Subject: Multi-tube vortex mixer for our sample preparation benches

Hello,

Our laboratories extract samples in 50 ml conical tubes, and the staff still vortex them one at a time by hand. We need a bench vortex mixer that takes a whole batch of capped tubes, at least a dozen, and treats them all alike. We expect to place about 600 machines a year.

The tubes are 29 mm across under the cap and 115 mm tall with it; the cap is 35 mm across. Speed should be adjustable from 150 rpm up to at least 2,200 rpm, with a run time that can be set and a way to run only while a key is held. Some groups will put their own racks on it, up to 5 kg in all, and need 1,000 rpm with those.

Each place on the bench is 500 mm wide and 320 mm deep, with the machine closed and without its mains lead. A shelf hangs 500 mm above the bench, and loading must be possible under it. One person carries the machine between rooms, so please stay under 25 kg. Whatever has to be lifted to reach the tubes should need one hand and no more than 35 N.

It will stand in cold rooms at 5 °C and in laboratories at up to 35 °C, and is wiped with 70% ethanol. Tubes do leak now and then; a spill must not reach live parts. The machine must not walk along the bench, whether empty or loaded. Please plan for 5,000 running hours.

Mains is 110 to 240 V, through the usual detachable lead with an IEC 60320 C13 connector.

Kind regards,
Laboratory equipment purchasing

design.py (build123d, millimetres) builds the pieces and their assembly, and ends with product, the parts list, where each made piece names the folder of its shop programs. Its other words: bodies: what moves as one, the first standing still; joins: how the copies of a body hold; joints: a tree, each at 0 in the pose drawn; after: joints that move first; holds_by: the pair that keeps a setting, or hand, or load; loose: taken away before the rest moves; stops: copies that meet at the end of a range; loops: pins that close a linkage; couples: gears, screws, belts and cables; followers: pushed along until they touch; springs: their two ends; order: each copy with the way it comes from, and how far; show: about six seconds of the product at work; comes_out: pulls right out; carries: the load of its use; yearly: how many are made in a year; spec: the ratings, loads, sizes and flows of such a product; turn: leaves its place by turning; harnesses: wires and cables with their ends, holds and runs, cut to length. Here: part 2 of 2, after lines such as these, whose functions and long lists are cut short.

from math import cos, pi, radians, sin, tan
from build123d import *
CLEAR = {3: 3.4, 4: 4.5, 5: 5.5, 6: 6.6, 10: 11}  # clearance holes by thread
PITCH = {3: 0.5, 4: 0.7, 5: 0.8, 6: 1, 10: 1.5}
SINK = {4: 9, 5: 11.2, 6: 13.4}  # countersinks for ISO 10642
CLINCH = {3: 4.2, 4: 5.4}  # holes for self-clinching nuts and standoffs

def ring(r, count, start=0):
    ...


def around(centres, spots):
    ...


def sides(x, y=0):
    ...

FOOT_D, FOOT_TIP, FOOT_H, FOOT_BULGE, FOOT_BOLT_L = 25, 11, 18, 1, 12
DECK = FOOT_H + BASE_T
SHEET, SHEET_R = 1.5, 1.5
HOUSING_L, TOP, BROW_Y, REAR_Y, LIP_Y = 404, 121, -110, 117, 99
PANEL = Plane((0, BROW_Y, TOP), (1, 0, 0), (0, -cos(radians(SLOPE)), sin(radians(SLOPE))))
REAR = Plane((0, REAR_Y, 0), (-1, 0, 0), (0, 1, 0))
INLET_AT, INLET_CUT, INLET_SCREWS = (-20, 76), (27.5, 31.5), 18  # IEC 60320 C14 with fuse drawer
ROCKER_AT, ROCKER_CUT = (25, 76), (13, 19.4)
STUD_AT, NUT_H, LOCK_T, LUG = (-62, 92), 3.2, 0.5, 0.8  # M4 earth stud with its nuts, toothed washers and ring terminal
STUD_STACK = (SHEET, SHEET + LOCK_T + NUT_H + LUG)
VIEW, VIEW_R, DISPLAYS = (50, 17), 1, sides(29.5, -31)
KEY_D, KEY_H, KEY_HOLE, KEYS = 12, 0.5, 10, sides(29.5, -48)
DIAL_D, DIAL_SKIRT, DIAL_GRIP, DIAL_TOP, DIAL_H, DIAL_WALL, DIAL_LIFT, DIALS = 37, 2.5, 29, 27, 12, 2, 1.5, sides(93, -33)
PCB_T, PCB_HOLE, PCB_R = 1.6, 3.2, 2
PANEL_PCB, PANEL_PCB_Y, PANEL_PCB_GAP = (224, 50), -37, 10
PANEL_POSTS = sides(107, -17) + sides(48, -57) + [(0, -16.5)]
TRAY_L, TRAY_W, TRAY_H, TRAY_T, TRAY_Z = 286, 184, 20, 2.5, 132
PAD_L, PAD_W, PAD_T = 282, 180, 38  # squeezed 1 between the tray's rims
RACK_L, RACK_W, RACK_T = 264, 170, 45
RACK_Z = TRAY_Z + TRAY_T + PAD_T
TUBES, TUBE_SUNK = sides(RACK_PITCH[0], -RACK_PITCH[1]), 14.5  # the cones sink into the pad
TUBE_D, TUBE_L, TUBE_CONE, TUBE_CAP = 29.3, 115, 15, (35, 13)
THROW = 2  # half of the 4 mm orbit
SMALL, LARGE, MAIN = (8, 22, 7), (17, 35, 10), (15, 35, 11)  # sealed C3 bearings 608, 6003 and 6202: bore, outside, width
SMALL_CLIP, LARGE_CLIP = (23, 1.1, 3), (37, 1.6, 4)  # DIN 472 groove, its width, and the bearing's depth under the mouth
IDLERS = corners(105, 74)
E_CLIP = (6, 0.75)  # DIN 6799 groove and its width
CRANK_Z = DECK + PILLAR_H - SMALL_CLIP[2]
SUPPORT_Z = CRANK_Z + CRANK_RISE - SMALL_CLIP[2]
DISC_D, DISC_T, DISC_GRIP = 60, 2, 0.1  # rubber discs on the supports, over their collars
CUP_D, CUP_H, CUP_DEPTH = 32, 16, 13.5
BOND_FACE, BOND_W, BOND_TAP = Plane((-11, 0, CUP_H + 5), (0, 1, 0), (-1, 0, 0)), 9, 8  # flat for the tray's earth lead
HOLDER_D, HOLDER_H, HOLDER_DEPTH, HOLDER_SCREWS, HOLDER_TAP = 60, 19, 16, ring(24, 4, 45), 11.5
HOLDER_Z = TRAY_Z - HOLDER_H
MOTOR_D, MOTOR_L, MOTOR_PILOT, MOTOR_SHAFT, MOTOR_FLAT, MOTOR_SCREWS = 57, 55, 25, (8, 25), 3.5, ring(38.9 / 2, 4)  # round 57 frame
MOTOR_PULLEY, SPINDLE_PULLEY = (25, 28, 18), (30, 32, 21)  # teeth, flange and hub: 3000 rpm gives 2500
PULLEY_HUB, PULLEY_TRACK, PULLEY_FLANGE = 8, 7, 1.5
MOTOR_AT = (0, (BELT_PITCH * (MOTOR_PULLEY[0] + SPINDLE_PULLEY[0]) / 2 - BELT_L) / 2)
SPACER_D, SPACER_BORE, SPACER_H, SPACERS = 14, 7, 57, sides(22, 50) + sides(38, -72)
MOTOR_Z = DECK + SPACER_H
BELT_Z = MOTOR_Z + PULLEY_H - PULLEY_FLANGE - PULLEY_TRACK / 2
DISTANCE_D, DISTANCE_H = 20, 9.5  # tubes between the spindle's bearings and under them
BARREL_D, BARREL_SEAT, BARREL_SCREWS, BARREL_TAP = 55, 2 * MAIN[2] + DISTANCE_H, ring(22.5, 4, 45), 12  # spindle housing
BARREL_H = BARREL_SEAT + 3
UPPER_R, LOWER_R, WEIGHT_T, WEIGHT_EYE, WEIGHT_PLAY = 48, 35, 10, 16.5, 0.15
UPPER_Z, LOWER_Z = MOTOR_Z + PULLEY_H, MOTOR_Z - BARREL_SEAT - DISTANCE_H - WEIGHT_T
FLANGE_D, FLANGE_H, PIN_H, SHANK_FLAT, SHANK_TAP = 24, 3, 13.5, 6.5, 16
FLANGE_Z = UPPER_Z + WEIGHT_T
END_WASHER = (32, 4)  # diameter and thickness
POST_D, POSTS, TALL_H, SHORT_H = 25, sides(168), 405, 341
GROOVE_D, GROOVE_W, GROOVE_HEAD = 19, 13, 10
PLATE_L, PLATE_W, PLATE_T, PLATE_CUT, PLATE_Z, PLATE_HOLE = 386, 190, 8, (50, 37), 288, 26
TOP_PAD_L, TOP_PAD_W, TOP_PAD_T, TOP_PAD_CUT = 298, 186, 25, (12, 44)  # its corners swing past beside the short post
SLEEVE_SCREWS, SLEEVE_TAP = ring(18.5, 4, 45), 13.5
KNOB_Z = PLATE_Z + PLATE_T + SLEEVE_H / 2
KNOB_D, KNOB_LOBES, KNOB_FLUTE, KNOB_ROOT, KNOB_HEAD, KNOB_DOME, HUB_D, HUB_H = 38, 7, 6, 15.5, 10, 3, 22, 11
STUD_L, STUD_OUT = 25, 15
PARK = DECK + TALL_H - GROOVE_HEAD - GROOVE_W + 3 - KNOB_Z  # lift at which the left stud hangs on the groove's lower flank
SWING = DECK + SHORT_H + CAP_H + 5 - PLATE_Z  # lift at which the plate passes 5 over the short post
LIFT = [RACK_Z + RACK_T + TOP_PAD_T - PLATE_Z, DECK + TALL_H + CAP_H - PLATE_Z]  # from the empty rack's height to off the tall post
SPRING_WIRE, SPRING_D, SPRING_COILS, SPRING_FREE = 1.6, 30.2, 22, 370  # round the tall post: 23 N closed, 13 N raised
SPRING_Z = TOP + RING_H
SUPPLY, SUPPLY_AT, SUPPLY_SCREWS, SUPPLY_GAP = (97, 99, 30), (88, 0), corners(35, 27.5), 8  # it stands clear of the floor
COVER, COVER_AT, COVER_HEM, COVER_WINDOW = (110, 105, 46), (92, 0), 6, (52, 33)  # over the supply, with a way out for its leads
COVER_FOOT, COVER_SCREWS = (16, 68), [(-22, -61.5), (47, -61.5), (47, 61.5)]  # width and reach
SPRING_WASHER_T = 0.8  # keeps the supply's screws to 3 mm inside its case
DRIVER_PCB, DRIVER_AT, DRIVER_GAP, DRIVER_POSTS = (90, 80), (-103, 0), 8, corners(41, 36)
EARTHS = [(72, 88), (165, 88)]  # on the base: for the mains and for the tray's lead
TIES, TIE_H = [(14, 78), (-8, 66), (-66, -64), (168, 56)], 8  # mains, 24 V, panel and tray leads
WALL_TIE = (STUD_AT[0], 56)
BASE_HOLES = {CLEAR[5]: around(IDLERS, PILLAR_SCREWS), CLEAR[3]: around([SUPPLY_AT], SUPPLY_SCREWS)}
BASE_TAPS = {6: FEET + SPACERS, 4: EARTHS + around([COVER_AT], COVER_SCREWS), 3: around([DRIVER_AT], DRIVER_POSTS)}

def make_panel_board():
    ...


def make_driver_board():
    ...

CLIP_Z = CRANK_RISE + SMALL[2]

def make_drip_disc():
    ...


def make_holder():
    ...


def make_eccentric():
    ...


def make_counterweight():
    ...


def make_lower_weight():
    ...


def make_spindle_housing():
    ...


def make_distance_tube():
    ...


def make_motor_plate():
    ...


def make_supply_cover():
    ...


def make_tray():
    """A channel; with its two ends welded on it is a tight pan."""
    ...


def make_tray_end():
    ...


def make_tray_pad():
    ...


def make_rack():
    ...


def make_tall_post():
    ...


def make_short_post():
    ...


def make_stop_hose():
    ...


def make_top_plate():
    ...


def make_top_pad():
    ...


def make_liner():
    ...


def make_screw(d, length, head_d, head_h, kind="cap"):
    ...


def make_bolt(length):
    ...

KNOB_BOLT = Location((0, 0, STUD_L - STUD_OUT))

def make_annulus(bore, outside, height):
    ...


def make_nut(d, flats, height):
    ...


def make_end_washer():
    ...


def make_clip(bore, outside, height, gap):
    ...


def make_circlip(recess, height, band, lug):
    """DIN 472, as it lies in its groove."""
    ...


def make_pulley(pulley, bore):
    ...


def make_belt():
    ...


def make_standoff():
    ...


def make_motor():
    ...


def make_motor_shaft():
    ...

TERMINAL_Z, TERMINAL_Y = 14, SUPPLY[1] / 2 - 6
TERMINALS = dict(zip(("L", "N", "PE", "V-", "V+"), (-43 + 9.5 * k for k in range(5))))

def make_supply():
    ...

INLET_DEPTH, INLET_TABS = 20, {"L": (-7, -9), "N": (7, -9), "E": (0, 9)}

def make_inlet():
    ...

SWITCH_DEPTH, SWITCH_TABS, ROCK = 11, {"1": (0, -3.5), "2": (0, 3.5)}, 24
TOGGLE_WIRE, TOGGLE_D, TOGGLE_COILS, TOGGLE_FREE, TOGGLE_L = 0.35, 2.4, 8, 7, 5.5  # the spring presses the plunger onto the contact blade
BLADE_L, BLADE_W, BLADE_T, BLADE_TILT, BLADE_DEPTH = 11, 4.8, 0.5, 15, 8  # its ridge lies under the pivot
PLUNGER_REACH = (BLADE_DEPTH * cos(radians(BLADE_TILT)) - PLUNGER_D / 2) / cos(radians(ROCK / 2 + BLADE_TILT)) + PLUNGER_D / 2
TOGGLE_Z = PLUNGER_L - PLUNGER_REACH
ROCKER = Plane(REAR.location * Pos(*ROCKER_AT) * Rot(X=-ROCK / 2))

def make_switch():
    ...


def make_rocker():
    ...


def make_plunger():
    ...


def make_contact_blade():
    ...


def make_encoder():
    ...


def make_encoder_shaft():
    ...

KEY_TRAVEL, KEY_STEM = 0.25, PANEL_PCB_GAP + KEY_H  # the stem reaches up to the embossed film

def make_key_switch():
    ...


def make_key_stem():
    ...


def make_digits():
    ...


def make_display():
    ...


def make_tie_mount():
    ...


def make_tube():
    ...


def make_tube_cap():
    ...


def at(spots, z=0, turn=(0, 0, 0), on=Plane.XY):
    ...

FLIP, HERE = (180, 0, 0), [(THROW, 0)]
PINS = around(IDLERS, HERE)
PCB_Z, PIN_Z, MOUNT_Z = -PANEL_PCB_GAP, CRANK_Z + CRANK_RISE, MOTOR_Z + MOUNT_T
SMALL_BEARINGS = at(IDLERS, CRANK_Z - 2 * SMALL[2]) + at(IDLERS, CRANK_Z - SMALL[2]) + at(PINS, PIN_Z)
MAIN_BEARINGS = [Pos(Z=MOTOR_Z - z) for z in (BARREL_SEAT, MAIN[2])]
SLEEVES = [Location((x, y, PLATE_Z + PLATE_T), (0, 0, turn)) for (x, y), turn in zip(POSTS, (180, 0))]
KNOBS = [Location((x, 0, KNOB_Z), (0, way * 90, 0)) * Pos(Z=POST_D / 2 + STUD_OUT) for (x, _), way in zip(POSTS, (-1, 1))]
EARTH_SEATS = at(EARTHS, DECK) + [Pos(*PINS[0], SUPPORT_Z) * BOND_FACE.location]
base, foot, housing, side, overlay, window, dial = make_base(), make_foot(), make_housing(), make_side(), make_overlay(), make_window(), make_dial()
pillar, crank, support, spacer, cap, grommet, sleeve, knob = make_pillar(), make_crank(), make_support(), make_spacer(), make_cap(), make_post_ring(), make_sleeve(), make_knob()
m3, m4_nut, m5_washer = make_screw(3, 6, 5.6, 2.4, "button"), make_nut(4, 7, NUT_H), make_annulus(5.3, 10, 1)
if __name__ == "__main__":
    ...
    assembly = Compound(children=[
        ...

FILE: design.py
        *[p * dial for p in at(DIALS, DIAL_LIFT, on=PANEL)],  # Dial
        *[p * make_annulus(3, CLINCH[3], PANEL_PCB_GAP) for p in at(PANEL_POSTS, 0, FLIP, PANEL)],  # Panel standoff
        PANEL.location * Pos(Z=PCB_Z - PCB_T) * make_panel_board(),  # Panel board-1
        *[p * m3 for p in at(PANEL_POSTS, PCB_Z - PCB_T, FLIP, PANEL) + at(BASE_TAPS[3], DECK + DRIVER_GAP + PCB_T)],  # Board screw
        *[p * make_display() for p in at(DISPLAYS, PCB_Z, on=PANEL)],  # Display
        *[p * make_digits() for p in at(DISPLAYS, PCB_Z, on=PANEL)],  # LED digits
        *[p * make_encoder() for p in at(DIALS, PCB_Z, on=PANEL)],  # Encoder
        *[p * make_encoder_shaft() for p in at(DIALS, PCB_Z, on=PANEL)],  # Encoder shaft
        *[p * make_key_switch() for p in at(KEYS, PCB_Z, on=PANEL)],  # Key switch
        *[p * make_key_stem() for p in at(KEYS, PCB_Z, on=PANEL)],  # Key stem
        REAR.location * Pos(*INLET_AT) * make_inlet(),  # Mains inlet-1
        *[p * make_screw(3, 10, 5.6, 2.4, "button") for p in at(around([INLET_AT], sides(INLET_SCREWS)), 3, on=REAR)],  # Inlet screw
        *[p * make_nut(3, 5.5, 4) for p in at(around([INLET_AT], sides(INLET_SCREWS)), -SHEET, FLIP, REAR)],  # Inlet nut
        REAR.location * Pos(*ROCKER_AT) * make_switch(),  # Mains switch-1
        REAR.location * Pos(*ROCKER_AT, -BLADE_DEPTH) * make_contact_blade(),  # Contact blade-1
        ROCKER.location * make_rocker(),  # Rocker-1
        ROCKER.location * Pos(Z=TOGGLE_Z) * make_plunger(),  # Rocker plunger-1
        ROCKER.location * Pos(Z=TOGGLE_Z) * make_annulus(TOGGLE_D - 2 * TOGGLE_WIRE, TOGGLE_D, TOGGLE_L),  # Rocker spring-1
        REAR.location * Location((*STUD_AT, 0), FLIP) * make_annulus(0, 4, 12),  # Earth stud-1
        *[p * m4_nut for z in STUD_STACK for p in at([STUD_AT], -z - LOCK_T, FLIP, REAR)],  # Earth nut
        *[p * make_annulus(4.3, 8, LOCK_T) for p in [at([STUD_AT], -z, FLIP, REAR)[0] for z in STUD_STACK] + EARTH_SEATS],  # Toothed washer
        *[p * Pos(Z=LOCK_T + LUG) * make_screw(4, 8, 8, 3.1, "button") for p in EARTH_SEATS],  # Earth screw
        *[p * make_annulus(3.2, 7, SUPPLY_GAP) for p in at(BASE_HOLES[CLEAR[3]], DECK)],  # Supply spacer
        Pos(*SUPPLY_AT, DECK + SUPPLY_GAP) * make_supply(),  # Power supply-1
        *[p * make_screw(3, 20, 5.6, 2.4, "button") for p in at(BASE_HOLES[CLEAR[3]], FOOT_H - SPRING_WASHER_T, FLIP)],  # Supply screw
        *[p * make_annulus(3.1, 6.2, SPRING_WASHER_T) for p in at(BASE_HOLES[CLEAR[3]], FOOT_H, FLIP)],  # Spring washer
        Pos(*COVER_AT, DECK) * make_supply_cover(),  # Supply cover-1
        *[p * make_screw(4, 8, 8, 3.1, "button") for p in at(around([COVER_AT], COVER_SCREWS), DECK + SHEET)],  # Cover screw
        *[p * make_standoff() for p in at(BASE_TAPS[3], DECK)],  # Driver standoff
        Pos(*DRIVER_AT, DECK + DRIVER_GAP) * make_driver_board(),  # Driver board-1
        *[p * make_tie_mount() for p in at(TIES[:2], DECK, (0, 0, 90)) + at(TIES[2:], DECK) + at([WALL_TIE], -SHEET, FLIP, REAR)],  # Tie mount
        *[p * spacer for p in at(SPACERS, DECK)],  # Spacer
        Pos(Z=MOTOR_Z) * make_motor_plate(),  # Motor plate-1
        *[p * make_screw(6, 70, 10, 6) for p in at(SPACERS, MOUNT_Z)],  # Spacer screw
        Pos(*MOTOR_AT, MOTOR_Z) * make_motor(),  # Motor-1
        Pos(*MOTOR_AT, MOTOR_Z) * make_motor_shaft(),  # Motor shaft-1
        *[p * make_annulus(4.3, 9, 0.8) for p in at(around([MOTOR_AT], MOTOR_SCREWS), MOUNT_Z)],  # Motor washer
        *[p * make_screw(4, 12, 7.6, 2.2, "button") for p in at(around([MOTOR_AT], MOTOR_SCREWS), MOUNT_Z + 0.8)],  # Motor screw
        Location((*MOTOR_AT, UPPER_Z + PULLEY_HUB), (0, 180, 0)) * make_pulley(MOTOR_PULLEY, MOTOR_SHAFT[0]),  # Motor pulley-1
        Pos(Z=MOTOR_Z) * make_pulley(SPINDLE_PULLEY, MAIN[0]),  # Spindle pulley-1
        Location((-MOTOR_FLAT - 4, MOTOR_AT[1], UPPER_Z + PULLEY_HUB / 2), (0, -90, 0)) * make_screw(4, 4, 4, 0, "sunk"),  # Pulley screw-1
        Location((SHANK_FLAT + 4, 0, MOTOR_Z + PULLEY_HUB / 2), (0, 90, 0)) * make_screw(4, 4, 4, 0, "sunk"),  # Pulley screw-2
        Pos(Z=BELT_Z) * make_belt(),  # Belt-1
        Pos(Z=MOTOR_Z - BARREL_H) * make_spindle_housing(),  # Spindle housing-1
        *[p * make_screw(5, 16, SINK[5], 0, "sunk") for p in at(BARREL_SCREWS, MOUNT_Z)],  # Spindle screw
        *[p * make_annulus(MAIN[0], 21.4, MAIN[2]) for p in MAIN_BEARINGS],  # Spindle bearing inner
        *[p * make_annulus(21.9, MAIN[1], MAIN[2]) for p in MAIN_BEARINGS],  # Spindle bearing outer
        *[p * Pos(Z=-DISTANCE_H) * make_distance_tube() for p in MAIN_BEARINGS],  # Distance tube
        Pos(Z=FLANGE_Z) * make_eccentric(),  # Eccentric-1
        Pos(Z=UPPER_Z) * make_counterweight(),  # Counterweight-1
        Location((SHANK_FLAT + 10, 0, UPPER_Z + WEIGHT_T / 2), (0, 90, 0)) * make_screw(5, 10, 5, 0, "sunk"),  # Set screw-1
        Location((0, 0, LOWER_Z), (0, 0, 180)) * make_lower_weight(),  # Lower weight-1
        Location((0, 0, LOWER_Z), FLIP) * make_end_washer(),  # Weight washer-1
        Location((0, 0, LOWER_Z - END_WASHER[1]), FLIP) * make_screw(6, 20, SINK[6], 0, "sunk"),  # Weight screw-1
        Pos(THROW, 0, HOLDER_Z + LARGE_CLIP[2]) * make_annulus(LARGE[0], 22.8, LARGE[2]),  # Crank bearing inner-1
        Pos(THROW, 0, HOLDER_Z + LARGE_CLIP[2]) * make_annulus(23.3, LARGE[1], LARGE[2]),  # Crank bearing outer-1
        Pos(THROW, 0, HOLDER_Z + LARGE_CLIP[2] - 1.5) * make_circlip(LARGE_CLIP[0], 1.5, 3.4, 5.4),  # Large circlip-1
        Pos(THROW, 0, HOLDER_Z) * make_holder(),  # Bearing holder-1
        *[p * pillar for p in at(IDLERS, DECK)],  # Pillar
        *[p * make_screw(5, 20, 8.5, 5) for p in at(BASE_HOLES[CLEAR[5]], FOOT_H, FLIP)],  # Pillar screw
        *[p * make_annulus(SMALL[0], 12.5, SMALL[2]) for p in SMALL_BEARINGS],  # Idler bearing inner
        *[p * make_annulus(13, SMALL[1], SMALL[2]) for p in SMALL_BEARINGS],  # Idler bearing outer
        *[p * make_circlip(SMALL_CLIP[0], 1, 2.5, 4.2) for p in at(IDLERS, CRANK_Z) + at(PINS, PIN_Z - 1)],  # Small circlip
        *[p * crank for p in at(IDLERS, CRANK_Z)],  # Idler crank
        *[p * m5_washer for p in at(IDLERS, CRANK_Z - 2 * SMALL[2], FLIP)],  # Crank washer
        *[p * make_screw(5, 10, 9.5, 2.75, "button") for p in at(IDLERS, CRANK_Z - 2 * SMALL[2] - 1, FLIP)],  # Crank screw
        *[p * make_clip(E_CLIP[0], 12, 0.7, 5.3) for p in at(PINS, CRANK_Z + CLIP_Z)],  # E-clip
        *[p * support for p in at(PINS, SUPPORT_Z)],  # Tray support
        *[p * make_drip_disc() for p in at(PINS, TRAY_Z - DISC_T)],  # Drip disc
        Pos(THROW, 0, TRAY_Z) * make_tray(),  # Tray-1
        *[Pos(THROW, 0, TRAY_Z) * Plane.YZ.offset(x).location * make_tray_end() for x in (-TRAY_L / 2, TRAY_L / 2 - TRAY_T)],  # Tray end
        *[p * make_screw(6, 16, 10.5, 3.3, "button") for p in at(PINS, TRAY_Z + TRAY_T)],  # Support screw
        *[p * make_screw(5, 12, 9.5, 2.75, "button") for p in at(around(HERE, HOLDER_SCREWS), TRAY_Z + TRAY_T)],  # Holder screw
        Pos(THROW, 0, TRAY_Z + TRAY_T) * make_tray_pad(),  # Tray pad-1
        Pos(THROW, 0, RACK_Z) * make_rack(),  # Rack-1
        *[p * make_tube() for p in at(around(HERE, TUBES), RACK_Z - TUBE_SUNK)],  # Tube
        *[p * make_tube_cap() for p in at(around(HERE, TUBES), RACK_Z - TUBE_SUNK + TUBE_L)],  # Tube cap
        Pos(*POSTS[0], DECK) * make_tall_post(),  # Tall post-1
        Pos(*POSTS[1], DECK) * make_short_post(),  # Short post-1
        *[p * make_screw(10, 25, 16, 10) for p in at(POSTS, FOOT_H, FLIP)],  # Post screw
        *[p * grommet for p in at(POSTS, TOP)],  # Post ring
        Pos(*POSTS[0], SPRING_Z) * make_annulus(SPRING_D - 2 * SPRING_WIRE, SPRING_D, PLATE_Z - SPRING_Z),  # Lift spring-1
        Pos(*POSTS[1], SPRING_Z) * make_stop_hose(),  # Stop hose-1
        *[Pos(x, y, DECK + h) * cap for (x, y), h in zip(POSTS, (TALL_H, SHORT_H))],  # Post cap
        Pos(Z=PLATE_Z) * make_top_plate(),  # Top plate-1
        Pos(Z=PLATE_Z - TOP_PAD_T) * make_top_pad(),  # Top pad-1
        *[p * sleeve for p in SLEEVES],  # Sleeve
        *[p * make_liner() for p in SLEEVES],  # Liner
        *[p * make_screw(4, 20, SINK[4], 0, "sunk") for p in at(around(POSTS, SLEEVE_SCREWS), PLATE_Z, FLIP)],  # Sleeve screw
        *[p * knob for p in KNOBS],  # Clamp knob
        *[p * KNOB_BOLT * make_bolt(STUD_L) for p in KNOBS],  # Clamp stud
    ])


def made(material, finish, **more):
    return {"material": material, "finish": finish, **more}


def unit(name, material, finish, grams, **more):
    return {"bought": name, "material": material, "finish": finish, "grams": grams, **more}


def thread(d, start, end, male=False):
    return {"male": male, "d": d, "pitch": PITCH[d], "from": start, "to": end}


def of(piece, *numbers):
    return [f"{piece}-{n}" for n in numbers]


def all_of(piece, count):
    return of(piece, *range(1, count + 1))


def put(copies, way=None, travel=0, **more):
    copies = [copies] if isinstance(copies, str) else copies
    return {"put": copies, **({"from": way, "travel": travel} if way else {}), **more}


def on(plane, x, y, z=0):
    return list(plane.from_local_coords((x, y, z)))


ABOVE, BELOW, LEFT, RIGHT, BACK, FRONT = [0, 0, 1], [0, 0, -1], [-1, 0, 0], [1, 0, 0], [0, 1, 0], [0, -1, 0]
OUT, IN = list(PANEL.z_dir), list(-PANEL.z_dir)
INSIDE = [[0, -30, 0], [0, 0, -90]]  # from the rear wall out through the open underside
FOUR, TWO = (1, 2, 3, 4), (1, 2)
MOTOR = "brushless motor 57 mm 24 V 50 W 3000 rpm with Hall sensors"
DISPLAY, TUBE = "4-digit LED clock display 5643AW, 0.56 inch white, common cathode", "conical centrifuge tube 50 ml"
FOOT, KNOB = "conical rubber foot 25x18 with stud M6x6", "seven-lobe knob 38 with brass stud M6x15"
ENCODER, KEY = "rotary encoder EC11, 20 detents", f"tactile switch 6x6x{KEY_STEM} 1.6 N"
SWITCH = f"rocker switch 250 V 6 A, 2.6 N, with its compression spring {TOGGLE_WIRE} x {TOGGLE_D} x {TOGGLE_FREE}, {TOGGLE_COILS} active coils, free length {TOGGLE_FREE}, 2.2 N/mm"

MADE = {
    "Base": made("mild steel S235", "black paint"),
    "Housing": made("steel DC01", "#e9e8e6 paint"),
    "Side panel": made("steel DC01", "#e9e8e6 paint"),
    "Collar": made("mild steel S235", "#e9e8e6 paint"),
    "Support collar": made("mild steel S235", "#e9e8e6 paint"),
    "Hood": made("steel DC01", "#e9e8e6 paint"),
    "Drip disc": made("rubber EPDM", "black rubber"),
    "Stop hose": made("rubber EPDM", "black rubber"),
    "Overlay": made("PET", "#fafafa plastic", flexible=True),
    "Window": made("PET", "clear"),
    "Dial": made("ABS", "#f0552b plastic"),
    "Panel board": made("FR4", "green plastic"),
    "Driver board": made("FR4", "green plastic"),
    "Supply cover": made("galvanised steel DX51D", "zinc steel"),
    "Spacer": made("mild steel S235", "zinc steel"),
    "Motor plate": made("mild steel S235", "zinc steel"),
    "Spindle housing": made("free-cutting steel 11SMnPb30", "blackened steel"),
    "Distance tube": made("free-cutting steel 11SMnPb30", "blackened steel"),
    "Eccentric": made("steel C45", "blackened steel"),
    "Counterweight": made("mild steel S235", "zinc steel"),
    "Lower weight": made("mild steel S235", "zinc steel"),
    "Bearing holder": made("aluminium 6061-T6", "aluminium"),
    "Pillar": made("free-cutting steel 11SMnPb30", "blackened steel"),
    "Idler crank": made("steel C45", "blackened steel"),
    "Tray support": made("aluminium 6061-T6", "aluminium"),
    "Tray": made("aluminium 5052-H32", "aluminium"),
    "Tray end": made("aluminium 5052-H32", "aluminium"),
    "Tray pad": made("foam", "#222424 foam"),
    "Rack": made("foam", "#222424 foam"),
    "Tall post": made("stainless steel 304", "polished stainless steel"),
    "Short post": made("stainless steel 304", "polished stainless steel"),
    "Top plate": made("aluminium 6061-T6", "#1b1d1f anodised"),
    "Top pad": made("foam", "#222424 foam"),
    "Sleeve": made("aluminium 6061-T6", "#1b1d1f anodised"),
    "Liner": made("PTFE", "white plastic"),
}
STANDARD = {
    "Clinch nut": "CLINCH M4", "Housing screw": "ISO10642 M4x12", "Panel standoff": "STANDOFF M3x10",
    "Board screw": "ISO7045 M3x6", "Inlet screw": "ISO7045 M3x10", "Inlet nut": "ISO10511 M3", "Earth stud": "STUD M4x12", "Earth nut": "ISO4032 M4",
    "Earth screw": "ISO7045 M4x8", "Supply screw": "ISO7045 M3x20", "Cover screw": "ISO7045 M4x8", "Spacer screw": "ISO4762 M6x70", "Motor screw": "ISO7380 M4x12", "Motor washer": "ISO7089 M4",
    "Set screw": "ISO4026 M5x10", "Pulley screw": "ISO4026 M4x4", "Spindle screw": "ISO10642 M5x16", "Spindle bearing inner": "BEARING 6202", "Spindle bearing outer": "BEARING 6202",
    "Weight screw": "ISO10642 M6x20", "Crank bearing inner": "BEARING 6003", "Crank bearing outer": "BEARING 6003", "Idler bearing inner": "BEARING 608",
    "Idler bearing outer": "BEARING 608", "Pillar screw": "ISO4762 M5x20", "Crank washer": "ISO7089 M5", "Crank screw": "ISO7380 M5x10", "E-clip": "DIN6799 6",
    "Support screw": "ISO7380 M6x16 A2", "Holder screw": "ISO7380 M5x12 A2", "Post screw": "ISO4762 M10x25", "Sleeve screw": "ISO10642 M4x20",
}
UNITS = {
    "Motor": unit(MOTOR, "steel", "black paint", 570, threads=[thread(4, [x, y, 0], [x, y, -8]) for x, y in MOTOR_SCREWS]),
    "Motor shaft": unit(MOTOR, "steel", "steel", 30),
    "Motor pulley": unit("timing pulley HTD 3M, 25 teeth, bore 8", "aluminium", "aluminium", 16, threads=[thread(4, [MOTOR_PULLEY[2] / 2, 0, PULLEY_HUB / 2], [MOTOR_FLAT, 0, PULLEY_HUB / 2])]),
    "Spindle pulley": unit("timing pulley HTD 3M, 30 teeth, bore 15", "aluminium", "aluminium", 17, threads=[thread(4, [SPINDLE_PULLEY[2] / 2, 0, PULLEY_HUB / 2], [SHANK_FLAT, 0, PULLEY_HUB / 2])]),
    "Belt": unit("timing belt HTD 216-3M-6", "rubber CR", "black rubber", 3),
    "Weight washer": unit("countersunk shaft-end washer 32x4 for M6", "steel", "blackened steel", 23),
    "Foot": unit(FOOT, "rubber NR", "black rubber", 6),
    "Foot bolt": unit(FOOT, "steel", "zinc steel", 5, threads=[thread(6, [0, 0, -FOOT_BOLT_L / 2], [0, 0, -FOOT_BOLT_L], True)]),
    "Clamp knob": unit(KNOB, "bakelite", "black plastic", 20),
    "Clamp stud": unit(KNOB, "brass", "brass", 8, threads=[thread(6, [0, 0, STUD_OUT - STUD_L], [0, 0, -STUD_L], True)]),  # softer than the posts
    "Post ring": unit("push-in rubber grommet for 25 rod in a 32 hole", "rubber EPDM", "black rubber", 6),
    "Lift spring": unit(f"compression spring {SPRING_WIRE} x {SPRING_D} x {SPRING_FREE}, {SPRING_COILS} active coils, 0.11 N/mm", "stainless steel 304", "polished stainless steel", 34),
    "Post cap": unit("domed blanking plug for a 10 hole, head 25", "TPE", "black plastic", 2),
    "Supply spacer": unit("round spacer 3.2x7x8", "aluminium", "aluminium", 0.7),
    "Power supply": unit("enclosed power supply 100-240 V to 24 V 75 W", "aluminium", "aluminium", 250, threads=[thread(3, [x, y, 0], [x, y, 5]) for x, y in SUPPLY_SCREWS]),
    "Mains inlet": unit("IEC C14 inlet with fuse 5x20 T2A 250 V", "PA6 V0", "black plastic", 15),
    "Mains switch": unit(SWITCH, "PA6 V0", "black plastic", 3),
    "Rocker": unit(SWITCH, "PA6 V0", "black plastic", 1),
    "Rocker plunger": unit(SWITCH, "PA6 V0", "white plastic", 0.03),
    "Rocker spring": unit(SWITCH, "spring steel", "steel", 0.05),
    "Contact blade": unit(SWITCH, "brass", "brass", 0.2),
    "Display": unit(DISPLAY, "PC", "#08080c plastic", 7),
    "LED digits": unit(DISPLAY, "PC", "white plastic", 1),
    "Encoder": unit(ENCODER, "zinc", "zinc", 4),
    "Encoder shaft": unit(ENCODER, "aluminium", "aluminium", 1.5),
    "Key switch": unit(KEY, "PA6", "black plastic", 0.3),
    "Key stem": unit(KEY, "PA6", "black plastic", 0.1),
    "Driver standoff": unit("hexagon standoff M3x8 male-female", "brass", "brass", 1.5, threads=[thread(3, [0, 0, 0], [0, 0, -6], True), thread(3, [0, 0, DRIVER_GAP], [0, 0, 1.5])]),
    "Tie mount": unit("self-adhesive cable tie mount 19x19", "PA6", "white plastic", 1),
    "Spring washer": unit("DIN 127 B3 spring lock washer", "spring steel", "zinc steel", 0.1),
    "Toothed washer": unit("DIN 6798 A4.3 toothed lock washer", "spring steel", "zinc steel", 0.15),
    "Small circlip": unit("DIN 472 circlip 22x1", "spring steel", "blackened steel", 1.1, flexible=True),
    "Large circlip": unit("DIN 472 circlip 35x1.5", "spring steel", "blackened steel", 3.5, flexible=True),
    "Tube": unit(TUBE, "PP medical", "clear", 9, prop=True),
    "Tube cap": unit(TUBE, "HDPE", "white plastic", 4, prop=True),
}


def rings(bearing, n):
    return [f"{bearing} outer-{n}", f"{bearing} inner-{n}"]


def idler_steps(n):
    """One idler: the crank with its support, then the pillar with its two bearings."""
    bearing = lambda k: rings("Idler bearing", k)
    return [{"group": f"crank {n}", "steps": [put(f"Idler crank-{n}"), put(bearing(n + 8), ABOVE, 15), put(f"E-clip-{n}", LEFT, 15),
                                              put(f"Tray support-{n}", ABOVE, 20), put(f"Small circlip-{n + 4}", BELOW, 30)]},
            {"group": f"idler {n}", "steps": [put(f"Pillar-{n}"), put(bearing(n), ABOVE, 25), put(bearing(n + 4), ABOVE, 20), put(f"Small circlip-{n}", ABOVE, 10),
                                              put(f"@crank {n}", ABOVE, 25), put(f"Crank washer-{n}", BELOW, 50), put(f"Crank screw-{n}", BELOW, 60)]},
            put(f"@idler {n}", ABOVE, 20)]


def act(name, joint, grip, place, by, curve, hold="Base-1"):
    return {"act": name, "joint": joint, "from": curve[0][0], "to": curve[-1][0], "grip": grip, "at": place, "hold": hold, "by": by, "curve": curve, "source": "worked"}


def locked(screw, threads):
    return [[f"{screw}-{n}", copy, "glue"] for n, copy in enumerate(threads, 1)]


def clamp(side, n, way):
    return {"name": f"{side} clamp", "type": "screw", "on": "plate", "moves": f"knob {n}", "at": [*POSTS[n - 1], KNOB_Z], "axis": way, "pitch": PITCH[6], "comes_out": True}


def spade(copy, centre, tab, depth):
    return {"on": copy, "by": "spade 4.8", "at": on(REAR, centre[0] + tab[0], centre[1] + tab[1], -depth), "out": FRONT}


def terminal(name):
    return {"on": "Power supply-1", "by": "fork", "at": [SUPPLY_AT[0] + TERMINALS[name], SUPPLY_AT[1] + TERMINAL_Y, DECK + SUPPLY_GAP + TERMINAL_Z], "out": BACK, "row": ABOVE}


def motor_lead(angle, pitch):
    x, y = ring(1, 1, angle)[0]
    return {"on": "Motor-1", "by": "lead", "at": [x * MOTOR_D / 2, MOTOR_AT[1] + y * MOTOR_D / 2, MOTOR_Z - MOTOR_L + 10], "out": [x, y, 0], "row": [-y, x, 0], "pitch": pitch}


def tie(n, along):
    return {"tie": f"Tie mount-{n}", "at": [*TIES[n - 1], DECK + TIE_H], "along": along}


def socket(ref):
    return {"board": "Driver board-1", "ref": ref}


def pin_to_pin(start, end, size, amps, colours):
    return [[net, f"{start}.{n}", f"{end}.{n}", f"{size} {colour}", amps] for n, (net, colour) in enumerate(colours.items(), 1)]


# Wiring; the housing hangs on two plugs, whose leads reach while it is held above the supports
LIVE, NEUTRAL, EARTH = "0.75 mm2 brown", "0.75 mm2 blue", "0.75 mm2 green-yellow"
MAINS_PLUG = {"by": "Mini-Fit 2x2", "at": [-32, 78, 46]}
BOND = Plane(Pos(IDLERS[0][0] + THROW, IDLERS[0][1], SUPPORT_Z) * BOND_FACE.location)
HARNESSES = [
    {"name": "Live link", "after": "Mains switch-1",
     "ends": {"inlet": spade("Mains inlet-1", INLET_AT, INLET_TABS["L"], INLET_DEPTH), "switch": spade("Mains switch-1", ROCKER_AT, SWITCH_TABS["1"], SWITCH_DEPTH)},
     "runs": [["inlet", 82, [0, 68, 72], "switch"]], "wires": [["L", "inlet.1", "switch.1", LIVE, 0.8]]},
    {"name": "Inlet", "after": "Mains switch-1",
     "ends": {"plug": {**MAINS_PLUG, "out": LEFT, "mates": "Mains.plug"}, "switch": spade("Mains switch-1", ROCKER_AT, SWITCH_TABS["2"], SWITCH_DEPTH),
              "neutral": spade("Mains inlet-1", INLET_AT, INLET_TABS["N"], INLET_DEPTH), "earth": spade("Mains inlet-1", INLET_AT, INLET_TABS["E"], INLET_DEPTH),
              "stud": {"on": "Earth stud-1", "by": "ring M4", "at": on(REAR, *STUD_AT, LUG - STUD_STACK[1]), "out": BELOW, "row": FRONT}},
     "holds": {"wall": {"tie": "Tie mount-5", "at": on(REAR, *WALL_TIE, -SHEET - TIE_H), "along": ABOVE}},
     "runs": [{"via": ["plug", 185, [-68, 88, 46], [-45, 100, 44], [35, 98, 38], [58, 105, 42], "wall"], "cover": "sleeve"},
              ["wall", 145, [50, 85, 88], [0, 72, 92], "switch"], ["wall", 100, [50, 88, 80], [28, 70, 70], "neutral"], ["wall", 27, "stud"], ["stud", 80, [45, 78, 76], "earth"]],
     "wires": [["L switched", "switch.1", "plug.1", LIVE, 0.8], ["N", "neutral.1", "plug.2", NEUTRAL, 0.8], ["PE", "earth.1", "stud.1", EARTH], ["PE", "stud.1", "plug.3", EARTH]]},
    {"name": "Mains", "after": "Earth screw-1",
     "ends": {"plug": {**MAINS_PLUG, "out": RIGHT, "mates": "Inlet.plug"}, "base": {"on": "Earth screw-1", "by": "ring M4", "at": [*EARTHS[0], DECK + LOCK_T], "out": LEFT, "row": ABOVE},
              **{name: terminal(name) for name in ("L", "N", "PE")}},
     "holds": {"tie": tie(1, RIGHT), "supply": {"at": [32, 78, 37], "along": RIGHT}},
     "runs": [["plug", 40, "tie", 19, "supply"], ["supply", 32, "L"], ["supply", 39, "N"], ["supply", 48, "PE"], ["supply", 34, "base"]],
     "wires": [["L switched", "plug.1", "L.1", LIVE, 0.8], ["N", "plug.2", "N.1", NEUTRAL, 0.8], ["PE", "plug.3", "base.1", EARTH], ["PE", "base.1", "PE.1", EARTH]]},
    {"name": "Tray earth", "after": "Earth screw-1",
     "ends": {"tray": {"on": "Earth screw-3", "by": "ring M4", "at": on(BOND, 0, 0, LOCK_T), "out": FRONT, "row": LEFT},
              "base": {"on": "Earth screw-2", "by": "ring M4", "at": [*EARTHS[1], DECK + LOCK_T], "out": FRONT, "row": ABOVE}},
     # The lead runs straight down the support's cup, under a tie round both; only the loop from there to the base flexes
     "holds": {"cup": {"tie": "Tray support-1", "at": [IDLERS[0][0] + THROW + CUP_D / 2 + 1.2, IDLERS[0][1], SUPPORT_Z + CUP_H - 4], "along": BELOW}, "tie": tie(4, BACK)},
     "runs": [["tray", 66, [105, 48, 110], [121, 62, 113], "cup", 140, [140, 74, 87], [165, 55, 78], [168, 30, 55], "tie", 23, "base"]], "wires": [["PE", "tray.1", "base.1", f"{EARTH} flex"]]},
    {"name": "24 V", "after": "Earth screw-1", "ends": {"plus": terminal("V+"), "minus": terminal("V-"), "driver": socket("J1")},
     "holds": {"fork": {"at": [55, 68, 62], "along": LEFT}, "tie": tie(2, LEFT)},
     "runs": [["plus", 39, "fork"], ["minus", 29, "fork"], {"via": ["fork", 75, "tie", 105, [-45, 64, 42], [-70, 46, 66], "driver"], "cover": "sleeve"}],
     "wires": [["+24V", "plus.1", "driver.1", "AWG20 red", 2.5], ["GND", "minus.1", "driver.2", "AWG20 black", 2.5]]},
    {"name": "Motor phases", "after": "Earth screw-1", "ends": {"motor": motor_lead(140, 2), "driver": socket("J2")}, "runs": [["motor", 90, [-52, -15, 66], "driver"]],
     "wires": pin_to_pin("motor", "driver", "AWG20", 2, {"W": "blue", "V": "green", "U": "yellow"})},
    {"name": "Hall sensors", "after": "Earth screw-1", "ends": {"motor": motor_lead(158, 1.2), "driver": socket("J3")}, "runs": [["motor", 70, [-56, -38, 56], "driver"]],
     "wires": pin_to_pin("motor", "driver", "AWG26", 0.02, {"+5V": "red", "GND": "black", "HA": "yellow", "HB": "green", "HC": "blue"})},
    {"name": "Panel", "after": "Earth screw-1", "ends": {"driver": socket("J4"), "panel": {"board": "Panel board-1", "ref": "J1"}}, "holds": {"tie": tie(3, FRONT)},
     "runs": [{"via": ["driver", 70, [-78, -42, 58], "tie", 210, [-50, -112, 38], [5, -116, 44], [-40, -104, 54], "panel"], "cover": "sleeve"}],
     "wires": pin_to_pin("driver", "panel", "AWG26", 0.3, {"+5V": "red", "GND": "black", "SPEED": "yellow", "RUN": "green", "TACH": "white"})},
]
KNOB_GRIPS = [[x, y, KNOB_Z] for x, y in sides(POSTS[1][0] + POST_D / 2 + STUD_OUT + HUB_H + KNOB_HEAD / 2)]
HOOKED, UNSCREWED = -360 * (POST_D - GROOVE_D) / 2 / PITCH[6], 3780  # a stud on the groove's floor; out of its sleeve
LOOSENED = {"left clamp": 360, "right clamp": 360}
RAISED = {**LOOSENED, "lift.slide": SWING}
OPEN = {**RAISED, "lift.turn": 90}
TOGGLE = ["Rocker plunger-1", "Contact blade-1"]

product = {
    "name": "Multi-tube vortex mixer",
    "yearly": 600,
    "pieces": {**{name: {"folder": name.lower().replace(" ", "_"), **piece} for name, piece in MADE.items()},
               **{name: {"bought": size} for name, size in STANDARD.items()}, **UNITS},
    "bodies": {
        "frame": ["Base-1"],
        "motor": ["Motor shaft-1", "Motor pulley-1", "Pulley screw-1"],
        "eccentric": ["Eccentric-1", "Counterweight-1", "Set screw-1", "Spindle pulley-1", "Pulley screw-2", *all_of("Spindle bearing inner", 2), *all_of("Distance tube", 2),
                      "Lower weight-1", "Weight washer-1", "Weight screw-1", "Crank bearing inner-1"],
        "tray": ["Tray-1", *all_of("Tray end", 2), "Bearing holder-1", "Crank bearing outer-1", "Large circlip-1", *all_of("Tray support", 4), *all_of("Support screw", 4),
                 *all_of("Holder screw", 4), *of("Idler bearing outer", 9, 10, 11, 12), *of("Small circlip", 5, 6, 7, 8), "Earth screw-3", "Toothed washer-5", *all_of("Drip disc", 4)],
        **{f"idler {n}": [f"Idler crank-{n}", f"Crank washer-{n}", f"Crank screw-{n}", f"E-clip-{n}", *of("Idler bearing inner", n, n + 4, n + 8)] for n in FOUR},
        "pad": ["Tray pad-1"],
        "rack": ["Rack-1"],
        **{f"tube {n}": [f"Tube-{n}", f"Tube cap-{n}"] for n in TWO},
        "plate": ["Top plate-1", "Top pad-1", *all_of("Sleeve", 2), *all_of("Liner", 2), *all_of("Sleeve screw", 8)],
        **{f"knob {n}": [f"Clamp knob-{n}", f"Clamp stud-{n}"] for n in TWO},
        **{f"dial {n}": [f"Dial-{n}", f"Encoder shaft-{n}"] for n in TWO},
        **{f"stem {n}": [f"Key stem-{n}"] for n in TWO},
        "rocker": ["Rocker-1", "Rocker spring-1"],
        "plunger": ["Rocker plunger-1"],
    },
    "joins": [
        *[[copy, "Housing-1", "weld"] for copy in (*all_of("Side panel", 2), "Collar-1", *all_of("Support collar", 4), "Hood-1")],  # TIG all round, the sides ground flush and their corners dressed round
        *[[copy, "Tray-1", "weld"] for copy in all_of("Tray end", 2)],  # TIG, tight and ground flush
        *[[copy, "Housing-1", "press"] for copy in (*all_of("Clinch nut", 6), *all_of("Panel standoff", 5), "Earth stud-1", *all_of("Post ring", 2))],
        ["Mains switch-1", "Housing-1", "snap"],
        ["Overlay-1", "Housing-1", "glue"], ["Top pad-1", "Top plate-1", "glue"],
        *[[f"Window-{n}", "Overlay-1", "glue"] for n in TWO],
        *[[f"Tie mount-{n}", "Base-1", "glue"] for n in FOUR], ["Tie mount-5", "Housing-1", "glue"],
        *[[f"{part}-{n}", "Panel board-1", "solder"] for part in ("Display", "Encoder", "Key switch") for n in TWO],
        *[[f"Dial-{n}", f"Encoder shaft-{n}", "press"] for n in TWO],
        ["Post cap-1", "Tall post-1", "press"], ["Post cap-2", "Short post-1", "press"],
        *[[f"Liner-{n}", f"Sleeve-{n}", "press"] for n in TWO],
        *[[f"Drip disc-{n}", f"Tray support-{n}", "press"] for n in FOUR],
        ["Stop hose-1", "Short post-1", "press"],
        ["Crank bearing outer-1", "Bearing holder-1", "press"], ["Large circlip-1", "Bearing holder-1", "snap"],
        *[[f"Spindle bearing outer-{n}", "Spindle housing-1", "press"] for n in TWO],
        *[[f"Idler bearing outer-{n + k}", f"{seat}-{n}", "press"] for n in FOUR for k, seat in ((0, "Pillar"), (4, "Pillar"), (8, "Tray support"))],
        *[[f"Small circlip-{n + k}", f"{seat}-{n}", "snap"] for n in FOUR for k, seat in ((0, "Pillar"), (4, "Tray support"))],
        *[[f"E-clip-{n}", f"Idler crank-{n}", "snap"] for n in FOUR],
        *locked("Set screw", ["Counterweight-1"]), *locked("Pulley screw", ["Motor pulley-1", "Spindle pulley-1"]), *locked("Spindle screw", ["Spindle housing-1"] * 4),
        *locked("Foot bolt", ["Base-1"] * 4), *locked("Cover screw", ["Base-1"] * 3), *locked("Earth screw", ["Base-1", "Base-1", "Tray support-1"]),
        *locked("Weight screw", ["Eccentric-1"]), *locked("Crank screw", all_of("Idler crank", 4)),
        *locked("Support screw", all_of("Tray support", 4)), *locked("Holder screw", ["Bearing holder-1"] * 4), *locked("Motor screw", ["Motor-1"] * 4),
        *locked("Spacer screw", ["Base-1"] * 4), *locked("Pillar screw", sorted(all_of("Pillar", 4) * 3)), *locked("Post screw", ["Tall post-1", "Short post-1"]),
        *locked("Sleeve screw", sorted(all_of("Sleeve", 2) * 4)), *locked("Housing screw", all_of("Clinch nut", 6)),
        *locked("Board screw", all_of("Panel standoff", 5) + all_of("Driver standoff", 4)),
    ],
    "joints": [
        {"name": "motor", "type": "hinge", "on": "frame", "moves": "motor", "at": [*MOTOR_AT, MOTOR_Z], "axis": ABOVE},
        {"name": "orbit", "type": "hinge", "on": "frame", "moves": "eccentric", "at": [0, 0, MOTOR_Z], "axis": ABOVE},
        {"name": "crank bearing", "type": "hinge", "on": "eccentric", "moves": "tray", "at": [THROW, 0, TRAY_Z - HOLDER_H / 2], "axis": ABOVE},
        *[{"name": f"idler {n}", "type": "hinge", "on": "frame", "moves": f"idler {n}", "at": [x, y, CRANK_Z - SMALL[2]], "axis": ABOVE} for n, (x, y) in zip(FOUR, IDLERS)],

        # Only the travel under 0, into the groove, needs the plate lifted; from 0 up the left knob turns at any height
        {**clamp("left", 1, LEFT), "range": [HOOKED, UNSCREWED], "after": {"right clamp": 360, "lift.slide": PARK}},
        {**clamp("right", 2, RIGHT), "range": [0, UNSCREWED]},
        # Both studs hold the height; the plate swings once it is above the short post
        {"name": "lift", "type": "turn-slide", "on": "frame", "moves": "plate", "at": [*POSTS[0], KNOB_Z], "axis": ABOVE, "range": {"slide": LIFT, "turn": [-180, 180]},
         "after": RAISED, "comes_out": True, "holds_by": ["Clamp stud-1", "Tall post-1"]},
        {"name": "pad", "type": "slide", "on": "tray", "moves": "pad", "at": [THROW, 0, TRAY_Z + TRAY_T], "axis": ABOVE, "range": [0, 18], "loose": True, "after": OPEN,
         "holds_by": ["Tray pad-1", "Tray-1"]},
        {"name": "rack", "type": "slide", "on": "pad", "moves": "rack", "at": [THROW, 0, RACK_Z], "axis": [0, -0.96, 0.28], "range": [0, 480], "loose": True, "after": OPEN},
        *[{"name": f"tube {n}", "type": "slide", "on": "rack", "moves": f"tube {n}", "at": [x + THROW, y, RACK_Z], "axis": ABOVE, "range": [0, 65], "loose": True, "after": OPEN,
           "holds_by": [f"Tube-{n}", "Rack-1"]} for n, (x, y) in zip(TWO, TUBES)],
        *[{"name": name, "type": "hinge", "on": "frame", "moves": f"dial {n}", "at": on(PANEL, *spot), "axis": IN, "holds_by": [f"Encoder shaft-{n}", f"Encoder-{n}"]}
          for n, name, spot in zip(TWO, ("speed", "time"), DIALS)],
        *[{"name": name, "type": "slide", "on": "frame", "moves": f"stem {n}", "at": on(PANEL, *spot, -7), "axis": IN, "range": [0, KEY_TRAVEL]}
          for n, name, spot in zip(TWO, ("jog key", "start key"), KEYS)],
        {"name": "power", "type": "hinge", "on": "frame", "moves": "rocker", "at": on(ROCKER, 0, 0), "axis": LEFT, "range": [0, ROCK], "holds_by": TOGGLE},
        {"name": "plunger", "type": "slide", "on": "rocker", "moves": "plunger", "at": on(ROCKER, 0, 0, TOGGLE_Z), "axis": list(ROCKER.z_dir), "range": [0, PLUNGER_REACH - BLADE_DEPTH]},
    ],
    "stops": [{"joint": "power", "at": angle, "between": ["Rocker-1", "Mains switch-1"]} for angle in (0, ROCK)],
    "followers": [{"joint": "plunger", "between": TOGGLE, "toward": -1}],
    "springs": [{"copy": "Rocker spring-1", "from": ["plunger", on(ROCKER, 0, 0, TOGGLE_Z)], "to": ["rocker", on(ROCKER, 0, 0, TOGGLE_Z + TOGGLE_L)]},
                {"copy": "Lift spring-1", "from": ["frame", [*POSTS[0], SPRING_Z]], "to": ["plate", [*POSTS[0], PLATE_Z]]}],
    "loops": [{"between": [f"idler {n}", "tray"], "at": [x + THROW, y, CRANK_Z + CLIP_Z - SMALL[2] / 2], "axis": ABOVE} for n, (x, y) in zip(FOUR, IDLERS)],
    "couples": [{"follows": "orbit", "drive": "motor", "between": ["Spindle pulley-1", "Motor pulley-1"], "belt": "Belt-1"}],
    "order": [
        put("Base-1"), put(all_of("Tie mount", 4), ABOVE, 10),
        *[put([f"Foot-{n}", f"Foot bolt-{n}"], BELOW, 15) for n in FOUR],
        *[step for n in FOUR for step in idler_steps(n)],
        put(all_of("Pillar screw", 12), BELOW, 25),  # tightened only when the tray is on and has been turned by hand
        {"group": "barrel", "steps": [put("Spindle housing-1"), put(rings("Spindle bearing", 1), ABOVE, 40), put("Distance tube-2", ABOVE, 30), put(rings("Spindle bearing", 2), ABOVE, 20)]},
        {"group": "eccentric", "steps": [put("Eccentric-1"), put("Counterweight-1", BELOW, 90), put("Set screw-1", RIGHT, 15), put("Spindle pulley-1", BELOW, 80), put("Pulley screw-2", RIGHT, 10)]},
        {"group": "drive", "steps": [
            put("Motor plate-1"), put("@barrel", BELOW, 10), put(all_of("Spindle screw", 4), ABOVE, 20),
            put(["Motor-1", "Motor shaft-1"], BELOW, 35), put(all_of("Motor washer", 4), ABOVE, 25), put(all_of("Motor screw", 4), ABOVE, 35), put("@eccentric", ABOVE, 65),
            put("Distance tube-1", BELOW, 25), put("Lower weight-1", BELOW, 15), put("Weight washer-1", BELOW, 10), put("Weight screw-1", BELOW, 25),
            put("Motor pulley-1", ABOVE, 25), put("Pulley screw-1", LEFT, 10), put("Belt-1", in_place="wound")]},
        put(all_of("Spacer", 4), ABOVE, 10), put("@drive", ABOVE, 110), put(all_of("Spacer screw", 4), ABOVE, 75),
        put(all_of("Supply spacer", 4), ABOVE, 10), put("Power supply-1", ABOVE, 110), put(all_of("Spring washer", 4), BELOW, 15), put(all_of("Supply screw", 4), BELOW, 25),
        put(all_of("Driver standoff", 4), ABOVE, 10), put("Driver board-1", ABOVE, 100), put(of("Board screw", 6, 7, 8, 9), ABOVE, 10),
        # Earth screws go in through their rings
        put(of("Toothed washer", 3, 4), ABOVE, 100), put("Toothed washer-5", LEFT, 15), put("Earth screw-3", LEFT, 15), put("Earth screw-2", ABOVE, 12), put("Earth screw-1", ABOVE, 12),
        put("Supply cover-1", ABOVE, 110), put(all_of("Cover screw", 3), ABOVE, 12),
        {"group": "panel", "steps": [put("Panel board-1"), *[put([f"{outer}-{n}", f"{inner}-{n}"], OUT, 10) for n in TWO
                                                             for outer, inner in (("Display", "LED digits"), ("Encoder", "Encoder shaft"), ("Key switch", "Key stem"))]]},
        {"group": "housing", "steps": [
            put("Housing-1"), put("Side panel-1", LEFT, 10), put("Side panel-2", RIGHT, 10), put(["Collar-1", *all_of("Support collar", 4)], ABOVE, 10), put("Hood-1", BACK, 10), put(all_of("Panel standoff", 5), OUT, 12),
            put(of("Clinch nut", 1, 2, 3), path=[[0, 0, 5], *INSIDE]), put(of("Clinch nut", 4, 5, 6), path=[[0, 0, 5], [0, 30, 0], [0, 0, -30]]),
            put("Earth stud-1", BACK, 15), *[put(copy, path=INSIDE) for copy in ("Toothed washer-1", "Earth nut-1", "Tie mount-5")],
            put("Overlay-1", OUT, 10), put(all_of("Window", 2), IN, 10),
            put("@panel", IN, 25), put(all_of("Board screw", 5), IN, 10), put(all_of("Dial", 2), OUT, 15),
            put("Mains inlet-1", BACK, 25), put(all_of("Inlet screw", 2), BACK, 12), put(all_of("Inlet nut", 2), path=INSIDE), put(["Mains switch-1", "Rocker-1", "Rocker spring-1", *TOGGLE], BACK, 20),
            put("Toothed washer-2", path=INSIDE), put("Earth nut-2", path=INSIDE), put(all_of("Post ring", 2), ABOVE, 10)]},
        put("@housing", ABOVE, 110), put(all_of("Housing screw", 6), BELOW, 20),
        {"group": "holder", "steps": [put("Bearing holder-1"), put(rings("Crank bearing", 1), BELOW, 20), put("Large circlip-1", BELOW, 10)]},
        {"group": "tray", "steps": [put("Tray-1"), put("Tray end-1", LEFT, 10), put("Tray end-2", RIGHT, 10), put("@holder", BELOW, 10), put(all_of("Holder screw", 4), ABOVE, 25)]},
        put(all_of("Drip disc", 4), ABOVE, 20), put("@tray", ABOVE, 25), put(all_of("Support screw", 4), ABOVE, 25), put("Tray pad-1", ABOVE, 25),
        put(["Tall post-1", "Short post-1"], ABOVE, 110), put("Stop hose-1", ABOVE, 245), put(all_of("Post cap", 2), ABOVE, 10), put("Lift spring-1", ABOVE, 315),
        put("Rack-1", ABOVE, 20), *[put([f"Tube-{n}", f"Tube cap-{n}"], ABOVE, 65) for n in TWO],
        *[{"group": f"sleeve {n}", "steps": [put(f"Sleeve-{n}"), put(f"Liner-{n}", BELOW, 50)]} for n in TWO],
        {"group": "plate", "steps": [put("Top plate-1"), put("@sleeve 1", ABOVE, 10), put("@sleeve 2", ABOVE, 10), put(all_of("Sleeve screw", 8), BELOW, 25), put("Top pad-1", BELOW, 10)]},
        put("@plate", ABOVE, 175),
        *[put([f"Clamp knob-{n}", f"Clamp stud-{n}"], way, 15) for n, way in zip(TWO, (LEFT, RIGHT))],
        put(all_of("Post screw", 2), BELOW, 30),  # last, with the plate clamped on: it sets the posts' spacing, and their holes give way
    ],
    "harnesses": HARNESSES,
    "show": [
        {"move": LOOSENED, "seconds": 0.5}, {"move": {"lift.slide": SWING}, "seconds": 0.6}, {"move": {"lift.turn": 90}, "seconds": 0.6},
        {"move": {"lift.slide": PARK}, "seconds": 0.2}, {"move": {"left clamp": HOOKED + 180}, "seconds": 0.4}, {"move": LOOSENED, "seconds": 0.4}, {"move": {"lift.slide": SWING}, "seconds": 0.2},
        {"move": {"lift.turn": 0}, "seconds": 0.6}, {"move": {"lift.slide": 0}, "seconds": 0.6}, {"move": {"left clamp": 0, "right clamp": 0}, "seconds": 0.5},
        {"light": True, "move": {"speed": 180}, "seconds": 0.5}, {"move": {"start key": KEY_TRAVEL}, "seconds": 0.2}, {"move": {"start key": 0}, "seconds": 0.2}, {"move": {"motor": 2160 * SPINDLE_PULLEY[0] / MOTOR_PULLEY[0]}, "seconds": 2.5, "steady": True},
    ],
    "carries": [{"on": ["Tray-1"], "newtons": 55}],
    "spec": {
        "size": [None, 285, 432], "grams": 20300, "volts": 230, "watts": 70, "rpm": 2500,
        "wetted": all_of("Tube", 2), "meets": ["water", "ethanol"], "range_c": [4, 40],
        "loads": [{"on": "Top plate-1", "newtons": 100, "way": ABOVE}],  # a full rack pressed into the pads
        "acts": [
            act("loosen clamp knob", "right clamp", "Clamp knob-2", KNOB_GRIPS[1], [["Clamp stud-2", "Short post-1"]], [[0, 800], [20, 15], [360, 15]]),  # the left one likewise
            act("lift", "lift.slide", "Top plate-1", [0, -PLATE_W / 2, PLATE_Z + PLATE_T / 2], ["Lift spring-1", ["Liner-1", "Tall post-1"], ["Liner-2", "Short post-1"]], [[0, 10], [71, 14], [SWING, 11]]),
            act("swing plate aside", "lift.turn", "Top plate-1", [100, -PLATE_W / 2, PLATE_Z + PLATE_T / 2], ["friction of the overhung sleeve on its post"], [[0, 1.3], [90, 1.3]]),
            act("hook plate in groove", "left clamp", "Clamp knob-1", KNOB_GRIPS[0], ["friction of the free thread"], [[360, 15], [HOOKED + 180, 15]]),
            act("pull tube from foam rack", "tube 1", "Tube-1", [TUBES[0][0] + THROW, TUBES[0][1], RACK_Z + 65], [["Tube-1", "Rack-1"]], [[0, 4], [15, 2.4], [30, 1.1], [45, 0.15], [65, 0.15]], hold="Rack-1"),
            act("lift rack", "rack", "Rack-1", [THROW, 12 - RACK_W / 2, RACK_Z + RACK_T - 8], [], [[0, 1], [220, 1]]),
            act("pull pad from tray", "pad", "Tray pad-1", [THROW, 12 - PAD_W / 2, RACK_Z - 8], [["Tray pad-1", "Tray-1"]], [[0, 20], [9, 10], [18, 1]]),
            act("lock clamp knob", "right clamp", "Clamp knob-2", KNOB_GRIPS[1], [["Clamp stud-2", "Short post-1"]], [[360, 15], [20, 15], [0, 1500]]),
            act("rock mains switch", "power", "Rocker-1", on(ROCKER, 0, -7, 4.45), ["Rocker spring-1", TOGGLE], [[0, 17], [9, 15], [12, 5], [15, -5], [ROCK, -8]]),  # N mm
            act("knob detent", "speed", "Dial-1", on(PANEL, *DIALS[0], 9), ["the encoder's detent"], [[0, 2], [4.5, 12], [13.5, -4], [18, 2]]),
            act("key press", "start key", "Key stem-2", on(PANEL, *KEYS[1], KEY_H), [["Key stem-2", "Key switch-2"], ["Overlay-1", "Key stem-2"]], [[0, 1], [0.15, 3.7], [0.2, 3.4], [KEY_TRAVEL, 4.5]]),
        ],
    },
}
